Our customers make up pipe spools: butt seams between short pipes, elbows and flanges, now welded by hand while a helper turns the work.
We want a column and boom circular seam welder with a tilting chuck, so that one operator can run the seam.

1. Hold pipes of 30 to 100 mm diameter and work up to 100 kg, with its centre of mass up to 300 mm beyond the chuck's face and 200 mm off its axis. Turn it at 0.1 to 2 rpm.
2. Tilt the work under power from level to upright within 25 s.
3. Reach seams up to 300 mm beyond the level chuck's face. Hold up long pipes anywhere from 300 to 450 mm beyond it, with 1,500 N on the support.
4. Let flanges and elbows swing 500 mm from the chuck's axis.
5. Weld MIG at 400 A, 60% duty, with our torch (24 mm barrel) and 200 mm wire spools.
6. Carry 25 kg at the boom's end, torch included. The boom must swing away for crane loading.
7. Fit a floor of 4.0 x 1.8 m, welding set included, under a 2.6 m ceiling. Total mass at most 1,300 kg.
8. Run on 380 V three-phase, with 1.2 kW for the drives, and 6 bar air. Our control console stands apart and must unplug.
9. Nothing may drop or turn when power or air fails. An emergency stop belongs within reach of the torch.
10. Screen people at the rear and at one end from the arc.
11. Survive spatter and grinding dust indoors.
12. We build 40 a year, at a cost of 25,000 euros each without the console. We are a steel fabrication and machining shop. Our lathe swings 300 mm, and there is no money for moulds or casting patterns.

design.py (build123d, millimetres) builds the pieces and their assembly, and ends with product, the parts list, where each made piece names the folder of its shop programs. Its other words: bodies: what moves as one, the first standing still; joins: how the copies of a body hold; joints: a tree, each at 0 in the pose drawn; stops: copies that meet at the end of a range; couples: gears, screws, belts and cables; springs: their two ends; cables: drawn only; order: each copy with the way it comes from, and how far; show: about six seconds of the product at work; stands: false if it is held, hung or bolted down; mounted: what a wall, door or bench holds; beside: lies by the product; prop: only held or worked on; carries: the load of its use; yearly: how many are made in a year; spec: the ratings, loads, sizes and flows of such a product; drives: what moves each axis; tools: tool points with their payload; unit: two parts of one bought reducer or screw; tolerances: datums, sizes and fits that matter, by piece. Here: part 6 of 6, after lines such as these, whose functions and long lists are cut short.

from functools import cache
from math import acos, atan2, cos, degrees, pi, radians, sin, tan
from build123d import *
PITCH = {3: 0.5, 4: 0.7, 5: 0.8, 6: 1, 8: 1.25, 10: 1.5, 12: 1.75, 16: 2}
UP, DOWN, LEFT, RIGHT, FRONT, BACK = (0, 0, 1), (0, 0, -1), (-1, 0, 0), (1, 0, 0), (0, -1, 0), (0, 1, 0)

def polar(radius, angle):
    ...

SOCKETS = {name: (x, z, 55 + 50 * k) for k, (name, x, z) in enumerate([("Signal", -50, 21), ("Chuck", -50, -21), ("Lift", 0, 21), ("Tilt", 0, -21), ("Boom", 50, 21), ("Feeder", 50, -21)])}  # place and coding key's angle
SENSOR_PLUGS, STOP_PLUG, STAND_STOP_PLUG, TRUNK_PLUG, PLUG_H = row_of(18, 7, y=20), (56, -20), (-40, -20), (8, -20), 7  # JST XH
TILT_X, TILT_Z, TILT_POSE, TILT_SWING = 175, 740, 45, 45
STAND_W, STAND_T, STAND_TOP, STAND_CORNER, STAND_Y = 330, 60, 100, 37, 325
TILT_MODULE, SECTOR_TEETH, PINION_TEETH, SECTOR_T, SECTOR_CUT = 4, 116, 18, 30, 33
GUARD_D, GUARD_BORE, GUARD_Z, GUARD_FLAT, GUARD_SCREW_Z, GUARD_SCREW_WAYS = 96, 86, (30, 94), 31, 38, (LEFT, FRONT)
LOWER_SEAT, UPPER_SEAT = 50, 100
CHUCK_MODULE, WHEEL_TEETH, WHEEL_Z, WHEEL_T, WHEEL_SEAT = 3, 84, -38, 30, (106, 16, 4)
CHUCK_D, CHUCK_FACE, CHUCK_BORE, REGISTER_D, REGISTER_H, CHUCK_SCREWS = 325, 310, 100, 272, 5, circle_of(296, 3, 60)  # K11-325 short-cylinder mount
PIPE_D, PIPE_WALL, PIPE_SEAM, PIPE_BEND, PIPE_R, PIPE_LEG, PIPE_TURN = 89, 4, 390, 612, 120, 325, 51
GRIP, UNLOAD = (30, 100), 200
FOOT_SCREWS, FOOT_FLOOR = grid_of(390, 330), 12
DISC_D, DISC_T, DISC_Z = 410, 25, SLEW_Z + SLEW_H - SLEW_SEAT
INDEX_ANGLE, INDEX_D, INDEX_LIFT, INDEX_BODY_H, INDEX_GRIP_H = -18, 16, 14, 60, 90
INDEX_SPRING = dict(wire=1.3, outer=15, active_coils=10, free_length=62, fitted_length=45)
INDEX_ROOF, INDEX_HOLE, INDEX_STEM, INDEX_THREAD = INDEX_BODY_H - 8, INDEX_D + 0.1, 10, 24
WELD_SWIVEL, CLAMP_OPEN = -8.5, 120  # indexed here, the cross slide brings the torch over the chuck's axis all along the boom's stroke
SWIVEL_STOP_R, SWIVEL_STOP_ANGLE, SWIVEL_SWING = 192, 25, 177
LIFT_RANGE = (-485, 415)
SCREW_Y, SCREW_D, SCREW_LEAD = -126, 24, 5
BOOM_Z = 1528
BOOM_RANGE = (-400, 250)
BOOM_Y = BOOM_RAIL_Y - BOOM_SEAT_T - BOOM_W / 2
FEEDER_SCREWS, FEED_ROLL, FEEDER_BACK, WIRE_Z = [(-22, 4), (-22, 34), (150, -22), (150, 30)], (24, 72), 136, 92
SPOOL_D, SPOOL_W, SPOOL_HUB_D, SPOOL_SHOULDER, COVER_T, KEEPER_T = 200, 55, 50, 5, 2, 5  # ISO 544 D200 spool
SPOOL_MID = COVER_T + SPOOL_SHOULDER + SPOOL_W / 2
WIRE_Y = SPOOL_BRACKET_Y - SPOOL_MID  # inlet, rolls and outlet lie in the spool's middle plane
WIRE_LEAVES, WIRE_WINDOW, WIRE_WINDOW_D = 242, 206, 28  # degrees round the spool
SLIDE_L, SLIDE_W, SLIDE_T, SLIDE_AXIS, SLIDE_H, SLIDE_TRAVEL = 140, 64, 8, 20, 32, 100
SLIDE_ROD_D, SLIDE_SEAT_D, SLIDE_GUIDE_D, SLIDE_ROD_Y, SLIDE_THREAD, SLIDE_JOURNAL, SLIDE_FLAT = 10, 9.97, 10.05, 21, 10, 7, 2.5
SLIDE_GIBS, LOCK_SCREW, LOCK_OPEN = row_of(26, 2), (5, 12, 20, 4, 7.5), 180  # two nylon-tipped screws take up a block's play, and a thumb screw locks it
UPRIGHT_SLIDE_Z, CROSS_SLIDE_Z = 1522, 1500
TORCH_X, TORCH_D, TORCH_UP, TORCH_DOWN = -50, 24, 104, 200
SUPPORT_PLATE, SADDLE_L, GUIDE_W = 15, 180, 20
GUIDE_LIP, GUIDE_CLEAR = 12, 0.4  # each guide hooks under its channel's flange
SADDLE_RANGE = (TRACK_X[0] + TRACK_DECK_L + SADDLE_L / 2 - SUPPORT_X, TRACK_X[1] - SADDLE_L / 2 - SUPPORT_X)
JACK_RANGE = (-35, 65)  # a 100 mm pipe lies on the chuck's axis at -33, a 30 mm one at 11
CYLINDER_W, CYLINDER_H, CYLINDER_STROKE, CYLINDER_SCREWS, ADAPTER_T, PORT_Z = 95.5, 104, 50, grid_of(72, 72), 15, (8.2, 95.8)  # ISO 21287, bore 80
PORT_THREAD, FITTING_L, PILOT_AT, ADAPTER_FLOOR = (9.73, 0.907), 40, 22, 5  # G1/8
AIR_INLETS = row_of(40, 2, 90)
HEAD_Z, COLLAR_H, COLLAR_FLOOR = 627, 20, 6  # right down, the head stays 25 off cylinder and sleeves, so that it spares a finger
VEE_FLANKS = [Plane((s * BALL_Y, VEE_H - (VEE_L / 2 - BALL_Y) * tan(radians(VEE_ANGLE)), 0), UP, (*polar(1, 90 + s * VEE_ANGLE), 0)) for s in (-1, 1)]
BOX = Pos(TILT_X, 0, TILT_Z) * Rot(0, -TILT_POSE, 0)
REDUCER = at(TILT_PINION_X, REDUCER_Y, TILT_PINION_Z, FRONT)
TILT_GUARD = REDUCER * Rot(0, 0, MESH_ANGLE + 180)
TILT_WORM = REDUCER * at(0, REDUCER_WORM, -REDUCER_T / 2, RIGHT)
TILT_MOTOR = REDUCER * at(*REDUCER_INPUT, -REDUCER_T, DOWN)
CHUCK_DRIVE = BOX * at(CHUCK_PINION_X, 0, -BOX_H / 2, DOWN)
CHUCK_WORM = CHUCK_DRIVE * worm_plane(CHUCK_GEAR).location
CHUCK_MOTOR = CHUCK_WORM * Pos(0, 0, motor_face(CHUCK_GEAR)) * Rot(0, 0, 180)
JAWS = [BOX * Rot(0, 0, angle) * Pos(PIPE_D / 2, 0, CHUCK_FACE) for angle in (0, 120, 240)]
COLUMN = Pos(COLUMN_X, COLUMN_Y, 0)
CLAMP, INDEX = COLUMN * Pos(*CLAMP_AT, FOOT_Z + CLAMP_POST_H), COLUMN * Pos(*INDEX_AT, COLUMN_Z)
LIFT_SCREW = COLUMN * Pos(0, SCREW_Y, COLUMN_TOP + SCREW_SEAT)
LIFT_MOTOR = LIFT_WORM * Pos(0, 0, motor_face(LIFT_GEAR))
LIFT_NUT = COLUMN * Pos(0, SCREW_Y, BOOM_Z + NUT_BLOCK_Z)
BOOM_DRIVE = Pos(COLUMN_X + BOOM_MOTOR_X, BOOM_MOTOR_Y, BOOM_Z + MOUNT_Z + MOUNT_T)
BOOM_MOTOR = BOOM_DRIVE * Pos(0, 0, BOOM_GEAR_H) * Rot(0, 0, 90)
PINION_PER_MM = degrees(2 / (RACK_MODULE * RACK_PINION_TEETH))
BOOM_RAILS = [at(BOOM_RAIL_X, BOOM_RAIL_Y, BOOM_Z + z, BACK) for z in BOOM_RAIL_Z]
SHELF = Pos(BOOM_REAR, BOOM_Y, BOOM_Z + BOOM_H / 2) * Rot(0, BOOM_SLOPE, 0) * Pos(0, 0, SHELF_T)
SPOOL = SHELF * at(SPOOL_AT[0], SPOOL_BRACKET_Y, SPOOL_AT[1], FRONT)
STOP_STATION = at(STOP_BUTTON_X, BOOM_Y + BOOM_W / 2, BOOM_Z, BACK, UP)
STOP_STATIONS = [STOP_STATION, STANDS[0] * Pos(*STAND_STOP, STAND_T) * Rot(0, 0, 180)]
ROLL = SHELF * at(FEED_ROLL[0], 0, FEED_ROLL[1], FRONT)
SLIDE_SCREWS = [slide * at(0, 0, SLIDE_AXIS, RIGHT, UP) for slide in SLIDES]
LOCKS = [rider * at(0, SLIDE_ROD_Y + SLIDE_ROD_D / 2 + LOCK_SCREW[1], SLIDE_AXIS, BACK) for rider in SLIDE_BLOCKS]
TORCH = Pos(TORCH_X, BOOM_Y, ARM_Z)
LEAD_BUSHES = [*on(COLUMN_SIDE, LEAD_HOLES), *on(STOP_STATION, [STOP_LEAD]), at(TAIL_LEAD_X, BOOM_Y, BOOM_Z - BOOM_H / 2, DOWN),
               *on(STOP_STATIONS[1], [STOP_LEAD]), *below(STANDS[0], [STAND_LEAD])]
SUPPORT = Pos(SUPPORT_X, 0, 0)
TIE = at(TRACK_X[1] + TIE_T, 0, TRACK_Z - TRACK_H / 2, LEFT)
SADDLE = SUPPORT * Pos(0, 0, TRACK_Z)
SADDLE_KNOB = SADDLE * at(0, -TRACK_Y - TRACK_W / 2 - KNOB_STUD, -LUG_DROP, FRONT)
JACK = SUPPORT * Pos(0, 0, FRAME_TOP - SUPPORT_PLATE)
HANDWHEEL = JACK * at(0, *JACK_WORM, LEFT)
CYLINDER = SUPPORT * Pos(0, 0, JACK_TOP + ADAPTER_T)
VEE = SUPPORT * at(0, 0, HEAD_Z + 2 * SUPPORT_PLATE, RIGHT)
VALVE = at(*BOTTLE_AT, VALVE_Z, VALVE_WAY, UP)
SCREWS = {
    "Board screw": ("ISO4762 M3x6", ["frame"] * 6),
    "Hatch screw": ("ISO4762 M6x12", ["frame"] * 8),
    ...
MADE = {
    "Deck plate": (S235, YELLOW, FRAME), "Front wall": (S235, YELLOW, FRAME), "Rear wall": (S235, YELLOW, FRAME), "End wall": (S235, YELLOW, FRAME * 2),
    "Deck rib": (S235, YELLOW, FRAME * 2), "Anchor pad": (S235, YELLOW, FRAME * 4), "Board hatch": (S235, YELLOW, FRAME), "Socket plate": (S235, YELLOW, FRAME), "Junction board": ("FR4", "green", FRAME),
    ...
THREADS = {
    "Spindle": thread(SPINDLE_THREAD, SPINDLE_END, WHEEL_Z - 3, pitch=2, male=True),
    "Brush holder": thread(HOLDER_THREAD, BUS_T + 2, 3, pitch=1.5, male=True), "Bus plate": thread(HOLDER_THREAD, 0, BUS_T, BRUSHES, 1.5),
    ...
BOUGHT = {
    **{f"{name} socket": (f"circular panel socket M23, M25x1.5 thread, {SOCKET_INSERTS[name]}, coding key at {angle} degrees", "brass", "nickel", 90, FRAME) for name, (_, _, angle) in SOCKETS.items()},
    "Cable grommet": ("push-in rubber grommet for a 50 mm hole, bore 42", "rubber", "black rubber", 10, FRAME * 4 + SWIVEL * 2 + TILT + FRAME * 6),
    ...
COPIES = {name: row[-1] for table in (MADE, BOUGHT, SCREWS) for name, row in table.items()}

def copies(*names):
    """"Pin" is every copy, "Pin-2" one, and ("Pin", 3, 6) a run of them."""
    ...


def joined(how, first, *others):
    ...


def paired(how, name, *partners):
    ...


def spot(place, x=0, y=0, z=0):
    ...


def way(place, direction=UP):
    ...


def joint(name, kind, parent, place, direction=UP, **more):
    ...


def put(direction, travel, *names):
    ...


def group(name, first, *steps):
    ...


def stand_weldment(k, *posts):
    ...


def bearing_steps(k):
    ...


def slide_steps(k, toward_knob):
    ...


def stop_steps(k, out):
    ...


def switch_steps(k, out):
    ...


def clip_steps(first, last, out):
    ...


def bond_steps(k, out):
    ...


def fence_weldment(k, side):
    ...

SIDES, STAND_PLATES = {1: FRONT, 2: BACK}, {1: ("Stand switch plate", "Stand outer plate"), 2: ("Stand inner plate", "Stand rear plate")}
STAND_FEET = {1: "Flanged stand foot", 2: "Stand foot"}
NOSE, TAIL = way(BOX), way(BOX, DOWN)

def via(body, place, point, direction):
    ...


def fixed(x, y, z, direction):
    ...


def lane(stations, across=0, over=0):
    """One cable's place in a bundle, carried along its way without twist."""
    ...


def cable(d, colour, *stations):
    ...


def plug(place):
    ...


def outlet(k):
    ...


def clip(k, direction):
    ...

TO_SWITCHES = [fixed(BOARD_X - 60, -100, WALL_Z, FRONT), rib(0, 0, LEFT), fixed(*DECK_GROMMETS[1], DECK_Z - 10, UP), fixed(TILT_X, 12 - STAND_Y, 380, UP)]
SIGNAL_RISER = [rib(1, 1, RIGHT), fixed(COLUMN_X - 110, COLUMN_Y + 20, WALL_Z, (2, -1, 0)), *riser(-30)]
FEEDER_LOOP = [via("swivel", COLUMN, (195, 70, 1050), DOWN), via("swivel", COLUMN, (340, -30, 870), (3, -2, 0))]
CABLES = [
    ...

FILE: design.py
    cable(6, "yellow", plug(STOP_PLUG), *lane(SIGNAL_RISER, *polar(6, 144)), *lane(outlet(0) + FEEDER_LOOP, -12, 3), via("boom", LEAD_BUSHES[3], (0, 0, 60), DOWN), via("boom", LEAD_BUSHES[3], (0, 0, -10), DOWN),
          via("boom", LEAD_BUSHES[3], (-25, 0, -35), LEFT), via("boom", LEAD_BUSHES[2], (0, 30, -40), FRONT), via("boom", LEAD_BUSHES[2], (0, 0, -10), UP), via("boom", LEAD_BUSHES[2], (0, 0, 0), UP),
          via("boom", LEAD_BUSHES[2], (0, -24, 24), FRONT), via("boom", STOP_STATION, (0, 59, 13.5), FRONT)),
    # The second stop button's lead, straight through the near stand
    cable(6, "yellow", plug(STAND_STOP_PLUG), *lane(TO_SWITCHES[:3], 0, -8), via("frame", LEAD_BUSHES[4], (0, 30, -STAND_T - 30), FRONT), *[via("frame", LEAD_BUSHES[4], (0, 0, z), UP) for z in (-STAND_T, 0)],
          via("frame", LEAD_BUSHES[4], (0, -24, 24), FRONT), via("frame", STOP_STATIONS[1], (0, 59, 13.5), FRONT)),
    # Wire, off the spool's tangent and through the feeder; the torch hose takes wire, current and gas along the boom's top, in bends of 200 radius or more
    cable(1.2, "copper", via("boom", SPOOL, (*polar(SPOOL_D / 2 - 9, WIRE_LEAVES), SPOOL_MID), (*polar(1, WIRE_LEAVES - 92), 0)), *[via("boom", SHELF, (x, WIRE_Y, WIRE_Z), LEFT) for x in (FEEDER_BACK + 2, -60)]),
    cable(15, "black", via("boom", SHELF, (-60, WIRE_Y, WIRE_Z), LEFT), via("boom", Pos(0, BOOM_Y, BOOM_Z), (1150, -12, 212), LEFT), via("boom", Pos(0, BOOM_Y, BOOM_Z), (925, -6, 141), (-7, 0, -5)),
          clip(7, BACK), clip(8, BACK), via("torch cross", TORCH, (245, 0, TORCH_UP + 245), LEFT), via("torch cross", TORCH, (0, 0, TORCH_UP), DOWN)),
    # Air to both ends of the support's cylinder, and from the upper line to the check valve's pilot
    *[cable(8, "blue", via("frame", TIE, (*inlet, -16), DOWN), fixed(-110 + 15 * k, 200 + 15 * k, 250, UP), via("jack", CYLINDER, (CYLINDER_W / 2 + FITTING_L, 0, z), LEFT))
      for k, (inlet, z) in enumerate(zip(AIR_INLETS, PORT_Z))],
    cable(4, "blue", *[via("jack", CYLINDER, (CYLINDER_W / 2 + PILOT_AT, 0, z), UP) for z in (PORT_Z[0] + 16, PORT_Z[1] - 16)]),
]

product = {
    "name": "Column and boom circular seam welder with tilting chuck",
    "yearly": 40,
    "pieces": {
        **{name: {"folder": name.lower().replace(" ", "_"), "material": material, "finish": finish, **({"threads": THREADS[name]} if name in THREADS else {})} for name, (material, finish, _) in MADE.items()},
        **{name: {"bought": sold, "material": material, "finish": finish, "grams": grams, **({"threads": THREADS[name]} if name in THREADS else {}), **({"prop": True} if name == "Workpiece" else {})}
           for name, (sold, material, finish, grams, _) in BOUGHT.items()},
        **{name: {"bought": size} for name, (size, _) in SCREWS.items()},
    },
    # Brushes and the spool's keeper ride on their springs, the stop button is pressed, castors roll, the clamp shoe rocks and the safety nut floats on its pins: each is listed with what carries it
    "bodies": {body: [f"{name}-{k + 1}" for name, bodies in COPIES.items() for k, b in enumerate(bodies) if b == body] for body in dict.fromkeys(sum(COPIES.values(), []))},
    "joins": [
        # MAG fillet welds
        *joined("weld", "Deck plate", "Front wall", "Rear wall", "End wall", "Deck rib", "Stand foot"), *paired("weld", "Anchor pad", "Front wall", "Rear wall", "Front wall", "Rear wall"),
        *[j for k, plates in STAND_PLATES.items() for plate in plates
          for j in joined("weld", plate, STAND_FEET[k], ("Stand edge bar", 2 * k - 1, 2 * k), ("Stand corner bar", 2 * k - 1, 2 * k), f"Stand top bar-{k}")],
        *joined("weld", "Stand switch plate", "Tilt stop"), *joined("weld", "Pedestal foot", "Pedestal cheek", "Pedestal end"), *joined("weld", "Pedestal top", "Pedestal cheek", "Pedestal end"),
        *joined("weld", "Box top", "Box side", "Box end"), *joined("weld", "Box side-1", "Box end"), *joined("weld", "Box side-2", "Box end"),
        *joined("weld", "Column tube", "Column foot", "Column lid", "Lift rail seat"),
        *joined("weld", "Boom tube", "Boom nose", "Boom rail seat", "Feeder shelf"), *joined("weld", "Boom nose", "Boom tip plate"), *joined("weld", "Feeder shelf", "Spool bracket"),
        *joined("weld", "Track beam-1", "Track sleeper", "Track deck", "Track tie"), *joined("weld", "Track beam-2", "Track sleeper", "Track deck", "Track tie"),
        *joined("weld", "Support base", "Support upright"), *joined("weld", "Support top", "Support upright"),
        *[j for k, side in ((1, "Rear"), (2, "Side")) for piece in ("rail-1", "rail-2", "sheet") for j in joined("weld", f"{side} fence {piece}", ("Fence post", 2 * k - 1, 2 * k))],
        *paired("weld", "Fence foot", "Fence post"),
        # Press fits
        *paired("press", "Post cap", "Fence post"), *paired("press", "Lead grommet", "Column tube", "Column tube", "Boom nose", "Boom tube", "Stand outer plate", "Stand switch plate"), *joined("press", "Foot plate", "Riser grommet"),
        *paired("press", "Cable grommet", "Rear wall", "Rear wall", "Deck plate", "Deck plate", "Column tube", "Column tube", "Box floor", *["Deck rib-1"] * 3, *["Deck rib-2"] * 3),
        *joined("press", "Deck plate", "Stand dowel"), *paired("press", "Swivel stop pin", "Foot plate", "Swivel disc"), *paired("press", "Buffer", "Stop post"),
        *paired("press", "Tilt buffer", "Tilt stop"), *joined("press", "Tilt sector", "Tilt dog"), *joined("press", "Clamp post", "Heel pin"), *joined("press", "Spool axle", "Keeper pin"),
        *paired("press", "Trunnion bearing outer ring", "Trunnion housing"), *paired("press", "Trunnion seal", "Trunnion housing"),
        *joined("press", "Spindle housing", "Spindle bearing outer ring", "Spindle seal"), *joined("press", "Spindle", "Spindle bearing inner ring"),
        *joined("press", "Cap plate", "Screw bearing outer ring"),
        *[j for k in (1, 3) for end in (k, k + 1) for j in joined("press", f"Slide end-{end}", ("Slide rod", k, k + 1))], *joined("press", "Support top", "Guide sleeve"),
        *joined("clamp", "Torch holder", "Torch"), *paired("snap", "Bore circlip", "Trunnion housing"), *joined("snap", "Drive trunnion", "Shaft circlip"),
        # Medium-strength retaining compound on the trunnions; contact adhesive under the linings
        *paired("glue", "Trunnion bearing inner ring", "Drive trunnion", "Hollow trunnion"), *joined("glue", "Clamp shoe", "Clamp lining"), *joined("glue", "Spool keeper", "Spool brake washer"),
    ],
    "joints": [
        # From a level to an upright chuck axis; the support is let down before the work swings over it
        joint("tilt", "hinge", "frame", BOX, BACK, range=[-TILT_SWING, TILT_SWING], after={"air lift": -CYLINDER_STROKE}),
        joint("tilt pinion", "hinge", "frame", REDUCER, DOWN), joint("tilt worm", "hinge", "frame", TILT_WORM), joint("tilt rotor", "hinge", "frame", TILT_MOTOR),
        joint("chuck", "hinge", "tilt", BOX * Pos(0, 0, UPPER_SEAT)),
        joint("chuck pinion", "hinge", "tilt", CHUCK_DRIVE, DOWN), joint("chuck worm", "hinge", "tilt", CHUCK_WORM), joint("chuck rotor", "hinge", "tilt", CHUCK_MOTOR),
        # The key turns the scroll, which moves all three jaws together and locks them; they open before the work comes out
        *[joint(f"jaw {k + 1}", "slide", "chuck", jaw, RIGHT, range=[(d - PIPE_D) / 2 for d in GRIP], after={"work": UNLOAD}, holds_by=["Chuck body-1", f"Chuck jaw-{k + 1}"]) for k, jaw in enumerate(JAWS)],
        joint("work", "slide", "chuck", BOX * Pos(0, 0, CHUCK_FACE), range=[0, UNLOAD], comes_out=True),
        # This lever, the slides' locks and the saddle's knob have no stop when undone: their ranges are the turn that frees them
        joint("swivel clamp", "screw", "frame", CLAMP, pitch=PITCH[12], range=[0, CLAMP_OPEN]),
        joint("swivel", "hinge", "frame", COLUMN * Pos(0, 0, DISC_Z), range=[-SWIVEL_SWING, SWIVEL_SWING], after={"swivel clamp": CLAMP_OPEN, "index": INDEX_LIFT, "lift": LIFT_RANGE[1]}, holds_by=["Clamp lining-1", "Swivel disc-1"]),
        joint("index", "slide", "swivel", INDEX, range=[0, INDEX_LIFT]),
        # The boom comes right down only when it is run out over a level chuck
        joint("lift", "slide", "swivel", LIFT_NUT, range=list(LIFT_RANGE), after={"air lift": -CYLINDER_STROKE, "tilt": -TILT_SWING, "boom": BOOM_RANGE[0]}),
        joint("lift screw", "hinge", "swivel", LIFT_SCREW), joint("lift rotor", "hinge", "swivel", LIFT_MOTOR),
        joint("boom", "slide", "lift", BOOM_RAILS[1], RIGHT, range=list(BOOM_RANGE)),
        joint("boom pinion", "hinge", "lift", BOOM_DRIVE), joint("boom rotor", "hinge", "lift", BOOM_MOTOR),
        joint("wire feed", "hinge", "boom", ROLL), joint("spool", "hinge", "boom", SPOOL, holds_by=["Spool brake washer-1", "Wire spool-1"]),  # the wire pulls the spool round against its felt brake
        joint("height knob", "hinge", "boom", SLIDE_SCREWS[0]),
        joint("torch height", "slide", "boom", SLIDE_SCREWS[0], range=[UPRIGHT_SLIDE_Z - CROSS_SLIDE_Z + s * SLIDE_TRAVEL / 2 for s in (-1, 1)], after={"height lock": LOCK_OPEN}, holds_by=["Slide lock-1", "Slide rod-1"]),
        joint("cross knob", "hinge", "torch height", SLIDE_SCREWS[1]),
        joint("torch cross", "slide", "torch height", SLIDE_SCREWS[1], range=[-SLIDE_TRAVEL / 2, SLIDE_TRAVEL / 2], after={"cross lock": LOCK_OPEN}, holds_by=["Slide lock-2", "Slide rod-3"]),
        *[joint(f"{slide} lock", "screw", f"torch {slide}", place, pitch=PITCH[LOCK_SCREW[0]], range=[0, LOCK_OPEN]) for slide, place in zip(("height", "cross"), LOCKS)],
        joint("saddle", "slide", "frame", SADDLE, RIGHT, range=list(SADDLE_RANGE), after={"saddle clamp": 180}, holds_by=["Saddle clamp stud-1", "Track beam-1"]),
        joint("saddle clamp", "screw", "saddle", SADDLE_KNOB, pitch=PITCH[10], range=[0, 360]),
        joint("jack", "slide", "saddle", JACK, range=list(JACK_RANGE), holds_by=["Jack case-1", "Jack lead screw-1"]),
        joint("jack wheel", "hinge", "saddle", JACK), joint("jack handwheel", "hinge", "saddle", HANDWHEEL),
        joint("air lift", "slide", "jack", SUPPORT * Pos(0, 0, HEAD_Z), range=[-CYLINDER_STROKE, 0]),
    ],
    "stops": [  # the tilt's buffers lie 1.6 degrees past its range; jack, cylinder, torch slides and saddle end on their own faces
        *[{"joint": "swivel", "at": s * SWIVEL_SWING, "between": copies("Swivel stop pin")} for s in (-1, 1)],
        *[{"joint": "lift", "at": end, "between": ["Lift dog-1", buffer]} for end, buffer in zip(LIFT_RANGE, ("Buffer-1", "Buffer-2"))],
        {"joint": "boom", "at": BOOM_RANGE[0], "between": ["Boom block-2", "Buffer-4"]}, {"joint": "boom", "at": BOOM_RANGE[1], "between": ["Boom block-1", "Buffer-3"]},
    ],
    "couples": [
        {"follows": "tilt pinion", "drive": "tilt", "ratio": -SECTOR_TEETH / PINION_TEETH, "between": ["Tilt pinion-1", "Tilt sector-1"]},
        {"follows": "tilt worm", "drive": "tilt pinion", "ratio": 30, "between": ["Tilt reducer worm-1", "Tilt reducer output-1"], "unit": True},
        {"follows": "tilt rotor", "drive": "tilt worm", "ratio": 10, "between": ["Tilt motor rotor-1", "Tilt reducer worm-1"], "unit": True},
        {"follows": "chuck pinion", "drive": "chuck", "ratio": -WHEEL_TEETH / PINION_TEETH, "between": ["Chuck pinion-1", "Spindle gear-1"]},
        {"follows": "chuck worm", "drive": "chuck pinion", "ratio": 60, "between": ["Chuck reducer worm-1", "Chuck reducer output-1"], "unit": True},
        {"follows": "chuck rotor", "drive": "chuck worm", "ratio": 5, "between": ["Chuck motor rotor-1", "Chuck reducer worm-1"], "unit": True},
        {"follows": "lift screw", "drive": "lift", "ratio": -360 / SCREW_LEAD, "between": ["Lift lead screw-1", "Lift nut-1"], "unit": True},
        {"follows": "lift rotor", "drive": "lift screw", "ratio": 30, "between": ["Lift reducer worm-1", "Lift reducer output-1"], "unit": True},
        {"follows": "boom pinion", "drive": "boom", "ratio": PINION_PER_MM, "between": ["Boom pinion-1", "Boom rack-1"]},
        {"follows": "boom rotor", "drive": "boom pinion", "ratio": 100, "between": ["Boom motor rotor-1", "Boom reducer output-1"], "unit": True},
        {"follows": "torch height", "drive": "height knob", "ratio": -PITCH[SLIDE_THREAD] / 360, "between": ["Slide block-1", "Slide screw-1"]},
        {"follows": "torch cross", "drive": "cross knob", "ratio": -PITCH[SLIDE_THREAD] / 360, "between": ["Slide block-2", "Slide screw-2"]},
        {"follows": "jack wheel", "drive": "jack", "ratio": -90, "between": ["Jack worm wheel-1", "Jack lead screw-1"], "unit": True},
        {"follows": "jack handwheel", "drive": "jack wheel", "ratio": 16, "between": ["Jack handwheel-1", "Jack worm wheel-1"], "unit": True},
    ],
    "springs": [{"copy": "Index spring-1", "from": ["index", spot(INDEX, z=INDEX_ROOF - INDEX_SPRING["fitted_length"])], "to": ["swivel", spot(INDEX, z=INDEX_ROOF)]}],
    "drives": [
        {"joint": "tilt", "by": ["Tilt motor stator-1", "Tilt motor rotor-1"], "rated": 1000, "peak": 1500, "speed": 4.3, "brake": True},
        {"joint": "chuck", "by": ["Chuck motor stator-1", "Chuck motor rotor-1"], "rated": 250, "peak": 400, "speed": 12, "brake": True},
        {"joint": "lift", "by": ["Lift motor stator-1", "Lift motor rotor-1"], "rated": 2000, "peak": 4000, "speed": 7, "brake": True},
        {"joint": "boom", "by": ["Boom motor stator-1", "Boom motor rotor-1"], "rated": 500, "peak": 750, "speed": 20, "brake": True},
        {"joint": "wire feed", "by": ["Wire feeder-1", "Feed roll-1"], "rated": 2.5, "peak": 5, "speed": 900},
        {"joint": "air lift", "by": ["Air cylinder-1", "Piston rod-1"], "rated": 1800, "peak": 2700, "speed": 50, "brake": True},  # its check valve
    ],
    "tools": [{"on": "Torch-1", "at": spot(TORCH, z=-TORCH_DOWN), "payload_kg": 10}, {"on": "Chuck body-1", "at": spot(BOX, z=CHUCK_FACE), "payload_kg": 100}],
    "carries": [{"on": ["Boom tip plate-1"], "newtons": 250}, {"on": ["Chuck body-1"], "newtons": 1000}, {"on": ["Vee block-1"], "newtons": 1500}],
    "cables": CABLES,
    "order": [
        stand_weldment(1, put(BACK, 25, "Tilt stop")), stand_weldment(2),
        group("platform", ["Deck plate"], put(DOWN, 20, "Deck rib", "End wall"), put(FRONT, 20, "Front wall"), put(BACK, 20, "Rear wall"), put(DOWN, 20, "Anchor pad"), put(UP, 20, "@stand 2"),
              put(BACK, 25, ("Cable grommet", 1, 2)), put(UP, 15, ("Cable grommet", 3, 4)), {"put": copies(("Cable grommet", 8, 13)), "path": [[-15, 0, 0], [0, 0, -110]]},
              *[{"put": copies(name), "path": [[0, -30, 0], [0, 0, -130]]} for name in ("Earth terminal-1", "Earth terminal-2", "Earth screw")], put(BACK, 20, "Earth nut"),
              *bearing_steps(2), *clip_steps(3, 4, BACK), *bond_steps(1, BACK)),
        group("sockets", ["Socket plate"], put(BACK, 25, *[f"{name} socket" for name in SOCKETS])),
        group("hatch", ["Board hatch"], put(FRONT, 15, "Standoff"), put(FRONT, 15, "Junction board"), put(FRONT, 15, "Board screw")),
        group("spindle", ["Spindle"], put(TAIL, 200, "Spindle bearing inner ring-1")),
        group("gear", ["Spindle gear"], put(TAIL, 20, "Current ring"), put(NOSE, 45, "Current ring screw", "Home mark screw")),
        group("brush gear", ["Bus plate"], put(TAIL, 10, "Cable lug"), put(TAIL, 20, "Lug screw"), put(NOSE, 15, "Brush insulator"), put(NOSE, 25, "Bus screw"), put(TAIL, 55, "Brush holder"),
              put(NOSE, 70, "Brush spring"), put(NOSE, 45, "Current brush"), put(TAIL, 15, "Brush lug"), put(TAIL, 20, "Brush lug screw")),
        group("box floor", ["Box floor"], put(TAIL, 40, "Home switch", "Cable grommet-7"), *clip_steps(2, 2, TAIL), *bond_steps(2, TAIL)),
        group("chuck drive", ["Chuck reducer case", "Chuck reducer output", "Chuck reducer worm", "Chuck motor stator", "Chuck motor rotor"],
              put(NOSE, 40, "Chuck pinion"), put(NOSE, 10, "Chuck pinion washer"), put(NOSE, 25, "Chuck pinion screw, thread lock")),
        group("sector", ["Tilt sector"], put(FRONT, 35, "Tilt dog", "Stop post-5"), put(FRONT, 40, "Stop post screw-5")),
        group("near stand", ["@stand 1"], *bearing_steps(1), put(BACK, 40, "Tilt buffer"), *switch_steps(1, BACK), put(FRONT, 15, "Lead grommet-5"), put(BACK, 15, "Lead grommet-6"),
              put(FRONT, 10, "Emergency stop box-2", "Emergency stop button-2"), put(FRONT, 60, ("Stop button screw", 3, 4))),
        group("positioner", ["Box top"], put(TAIL, 20, "Box side"), put(TAIL, 150, "Box end"), put(TAIL, 240, "Spindle housing"), put(TAIL, 30, "Spindle housing screw"),
              put(NOSE, 60, "Spindle bearing outer ring-1"), put(TAIL, 130, "Spindle bearing outer ring-2"), put(NOSE, 230, "@spindle"), put(NOSE, 35, "Spindle seal-1"), put(TAIL, 130, "Spindle bearing inner ring-2"),
              {"put": ["Spindle key-1"], "path": [[10 * v for v in way(BOX, RIGHT)], [90 * v for v in TAIL]]}, put(TAIL, 90, "Spindle seal-2"), put(TAIL, 90, "@gear"), put(TAIL, 40, "Spindle lock nut"),
              put(TAIL, 90, "@box floor"), put(TAIL, 30, "Box floor screw"), put(TAIL, 50, "@brush gear"), put(TAIL, 10, "Insulator washer"), put(TAIL, 30, "Insulator screw"),
              put(TAIL, 100, "@chuck drive"), put(TAIL, 10, "Chuck reducer washer"), put(TAIL, 30, "Chuck reducer screw"),
              put(NOSE, 20, "Faceplate"), put(NOSE, 50, "Faceplate screw"), put(NOSE, 20, "Chuck body", "Chuck scroll", "Chuck jaw"),
              *[{"put": [screw], "path": [[52 * v for v in TAIL], way(BOX, (x, y, 0))]} for screw, (x, y) in zip(copies("Chuck screw"), CHUCK_SCREWS)],
              put(FRONT, 20, "Drive trunnion"), put(FRONT, 140, "@sector"), put(FRONT, 65, "Sector screw"), put(BACK, 20, "Hollow trunnion"), put(BACK, 35, "Trunnion screw")),
        group("pedestal", ["Pedestal foot"], put(UP, 20, "Pedestal cheek"), put(UP, 70, "Pedestal end"), put(UP, 20, "Pedestal top")),
        group("tilt drive", ["Tilt reducer case", "Tilt reducer output", "Tilt reducer worm", "Tilt motor stator", "Tilt motor rotor"],
              put(FRONT, 40, "Tilt pinion"), put(FRONT, 10, "Tilt pinion washer"), put(FRONT, 30, "Tilt pinion screw, thread lock")),
        group("plunger", ["Index body"], put(DOWN, 80, "Index spring"), put(DOWN, 100, "Index pin"), put(UP, 15, "Index grip")),
        group("boom drive", ["Boom motor mount"], put(UP, 40, "Boom reducer case", "Boom reducer output", "Boom motor stator", "Boom motor rotor"), put(DOWN, 20, "Boom gear screw"),
              put(DOWN, 25, "Boom pinion"), put(DOWN, 10, "Boom pinion washer"), put(DOWN, 15, "Boom pinion screw, thread lock")),
        group("nut", ["Nut housing"], put(DOWN, 45, "Lift nut", "Safety nut"), put(DOWN, 25, "Lift nut screw")),
        group("carriage", ["Carriage plate"], put(FRONT, 10, "Boom block"), put(BACK, 30, "Boom block screw"), put(BACK, 20, "@nut"), put(FRONT, 25, "Nut housing screw"), put(BACK, 10, "Lift dog"), put(FRONT, 40, "Dog screw"),
              *clip_steps(1, 1, BACK)),
        group("lift drive", ["Gearbox spacer"], put(UP, 10, "Lift reducer case", "Lift reducer output", "Lift reducer worm", "Lift motor stator", "Lift motor rotor"), put(DOWN, 50, "Lift reducer screw")),
        group("lift head", ["Cap plate"], put(UP, 30, "Screw bearing outer ring", "Screw bearing inner ring"), put(DOWN, 30, "Screw shim ring"), put(DOWN, 130, "Lift lead screw"), put(UP, 110, "Screw lock nut"),
              put(RIGHT, 10, "Lift key"), put(UP, 110, "@lift drive"), put(DOWN, 35, "Spacer screw")),
        group("boom", ["Boom tube"], put(LEFT, 20, "Boom nose"), put(LEFT, 20, "Boom tip plate"), put(BACK, 20, "Boom rail seat"), put(way(SHELF), 20, "Feeder shelf"), put(way(SHELF), 20, "Spool bracket"),
              put(BACK, 20, "Boom rail", "Boom rack"), put(BACK, 30, "Boom rail screw", "Rack screw"), *clip_steps(8, 9, UP), put(BACK, 15, "Lead grommet-3"), put(DOWN, 15, "Lead grommet-4")),
        group("swivel", ["Swivel disc"], put(DOWN, 25, "Swivel stop pin-2"), put(DOWN, 20, "Slewing bearing inner ring", "Slewing bearing outer ring"), put(DOWN, 50, "Disc screw")),
        group("foot", ["Foot plate"], put(UP, 25, "Swivel stop pin-1"), put(DOWN, 15, "Riser grommet")),
        group("clamp post", ["Clamp post"], put(UP, 15, "Heel pin")), group("shoe", ["Clamp shoe"], put(DOWN, 10, "Clamp lining")),
        group("column", ["Column tube"], put(DOWN, 30, "Column foot"), put(UP, 30, "Column lid"), put(FRONT, 20, "Lift rail seat"),
              put(DOWN, 20, "@swivel"), put(DOWN, 80, "Column screw"), put(DOWN, 40, "Swivel housing"), put(DOWN, 40, "@foot"), put(DOWN, 50, "Slewing ring screw"), put(BACK, 50, "Grease nipple"), put(UP, 50, "@plunger"),
              put(UP, 90, "@clamp post"), put(DOWN, 40, "Clamp post screw"), put(UP, 30, "@shoe"), put(UP, 10, "Clamp washer"), put(UP, 40, "Clamp bolt"), put(UP, 25, "Clamp lever"), put(BACK, 12, "Lever set screw"),
              put(FRONT, 20, "Lift rail"), put(FRONT, 30, "Lift rail screw"), put(UP, 800, "Lift block"), put(FRONT, 140, "@carriage"), put(FRONT, 30, "Lift block screw"),
              *switch_steps(3, FRONT), put(UP, 20, "Cable gland"), put(UP, 1250, "@lift head"), put(UP, 150, "Cap screw"),
              *bond_steps(3, RIGHT), *clip_steps(7, 7, RIGHT), *stop_steps(1, RIGHT), *switch_steps(2, RIGHT), put(RIGHT, 15, ("Cable grommet", 5, 6), ("Lead grommet", 1, 2)),
              put(RIGHT, 1100, "@boom"), put(BACK, 10, "Emergency stop box-1", "Emergency stop button-1"), put(BACK, 60, ("Stop button screw", 1, 2)),
              *stop_steps(2, BACK), put(UP, 80, "@boom drive"), put(UP, 50, "Motor mount screw"), put(BACK, 20, "Boom pinion cover"), put(BACK, 30, "Pinion cover screw")),
        group("machine", ["@platform"], put(UP, 20, "Tilt reducer stud"), put(UP, 140, "@pedestal"), put(UP, 50, "@tilt drive"), put(UP, 25, "Foot washer"), put(UP, 25, "Tilt reducer nut"),
              {"put": ["@positioner"], "path": [[0, -80, 0], [-40, 0, 40], [0, 0, 600]]}, put(FRONT, 80, "Tilt pinion guard"),
              *[put(way(TILT_GUARD, out), 12, screw) for out, screw in zip(GUARD_SCREW_WAYS, copies("Guard set screw, thread lock"))],
              put(FRONT, 160, "@near stand"), put(UP, 40, "Stand screw", "Stand dowel"), put(FRONT, 35, "Shaft circlip"), put(FRONT, 15, "Trunnion seal-1"), put(BACK, 15, "Trunnion seal-2")),
        {"put": ["@machine"]}, put(UP, 50, "@column"), *[{"put": [screw], "path": [[0, 0, 100], [0, 3 * y, 0]]} for screw, (_, y) in zip(copies("Foot screw"), FOOT_SCREWS)],
        put(BACK, 40, "@hatch"), put(BACK, 40, "@sockets"), put(BACK, 20, "Hatch screw"),
        group("brake", ["Spool keeper"], put(BACK, 20, "Spool brake washer")), group("axle", ["Spool axle"], put(FRONT, 15, "Keeper pin")),
        put(way(SHELF), 20, "Wire feeder", "Feed roll"), put(way(SHELF), 130, "Feeder screw"), put(FRONT, 90, "Spool cover"), put(FRONT, 40, "@axle"), put(BACK, 35, "Spool axle screw"),
        {"put": copies(("Cable clip", 5, 6)), "path": [[0, 1, 0], [0, 0, 150]]}, put(BACK, 20, ("Clip screw", 5, 6)),
        put(FRONT, 70, "Wire spool"), put(FRONT, 25, "@brake"), put(FRONT, 20, "Spool spring"), put(FRONT, 35, "Keeper screw"), put(FRONT, 60, "Spool lid"),
        *slide_steps(1, UP), *slide_steps(2, FRONT), put(LEFT, 20, "Drop plate"), put(LEFT, 20, ("Slide mount screw", 9, 12)), put(LEFT, 20, "Torch arm"), put(RIGHT, 30, "Arm screw"),
        put(FRONT, 30, "Torch holder"), put(FRONT, 25, "Holder screw"), put(DOWN, 125, "Torch"), put(FRONT, 25, "Torch clamp screw"),
        group("track", ["Track sleeper"], put(UP, 20, "Track beam"), put(UP, 20, "Track deck"), put(RIGHT, 20, "Track tie"), put(RIGHT, 30, "Air coupling")), put(UP, 50, "@track"),
        group("support frame", ["Support base"], put(UP, 20, "Support upright"), put(UP, 20, "Support top"), put(UP, 20, "Guide sleeve"),
              put(RIGHT, 130, "Jack case", "Jack lead screw", "Jack worm wheel", "Jack handwheel"), put(UP, 30, "Jack mount screw"),
              put(UP, 70, "Cylinder adapter"), put(UP, 25, "Adapter screw"), put(UP, 70, "Air cylinder", "Piston rod"),
              *[{"put": [screw], "path": [[0, 0, -32], [2 * x, 0, 0]]} for screw, (x, _) in zip(copies("Cylinder screw"), CYLINDER_SCREWS)], put(RIGHT, 15, "Check valve"),
              put(UP, 300, "Guide post"), put(UP, 30, "Post collar"), put(UP, 20, "Head plate"), put(UP, 40, "Guide post screw", "Piston rod screw")),
        group("vee", ["Vee block"], put(DOWN, 20, "Vee plate"), put(DOWN, 30, "Vee block screw"), *[put(way(VEE * flank.location), 15, f"Ball unit-{k + 1}") for k, flank in enumerate(VEE_FLANKS)]),

        group("saddle", ["Saddle plate"], put(DOWN, 10, "Saddle lug"), put(UP, 30, ("Saddle screw", 5, 6))), put(UP, 60, "@saddle"),
        *[{"put": [guide], "path": [[0, -s * (GUIDE_LIP + 3), 0], [0, 0, -5], [-SADDLE_L - 20, 0, 0], [0, 0, 60]]} for s, guide in zip((-1, 1), copies("Saddle guide"))], put(UP, 30, ("Saddle screw", 1, 4)),
        put(FRONT, 30, "Saddle clamp knob", "Saddle clamp stud"), put(UP, 20, "@support frame"), put(UP, 30, "Support frame screw"), put(UP, 20, "@vee"), put(UP, 35, "Vee plate screw"),
        put(NOSE, 100, "Workpiece"), put(UP, 50, "Welding source", "Source panel", "Source castor"), put(UP, 50, "Gas cylinder"), put(way(VALVE), 20, "Gas regulator"),
        fence_weldment(1, "Rear"), put(BACK, 50, "@Rear fence"), fence_weldment(2, "Side"), put(RIGHT, 50, "@Side fence"),
    ],
    "show": [
        {"move": {"swivel clamp": CLAMP_OPEN, "index": INDEX_LIFT, "cross lock": LOCK_OPEN, "air lift": -CYLINDER_STROKE, "jack": -26.5}, "seconds": 0.4},
        {"move": {"swivel": WELD_SWIVEL, "tilt": -TILT_SWING, "cross knob": -43 * 360 / PITCH[SLIDE_THREAD]}, "seconds": 1.1},
        {"move": {"swivel clamp": 0, "index": 0, "cross lock": 0, "air lift": 0, "boom": -360}, "seconds": 0.9},
        {"move": {"lift": -334}, "seconds": 0.8},
        {"move": {"chuck": 365, "wire feed": 1440, "spool": 310}, "seconds": 2.4, "steady": True},
        {"move": {"lift": 150}, "seconds": 0.8},
    ],
    "tolerances": {"together": [["Deck plate", "Flanged stand foot"]]},
    "stands": False,
    "mounted": copies("Anchor pad", "Track sleeper", "Fence foot"),
    "beside": copies("Welding source", "Source panel", "Source castor"),  # a machine of its own, on castors; the gas cylinder stands free too, and is chained on site
    "spec": {"grams": 1160000, "volts": 380, "watts": 1200},
}
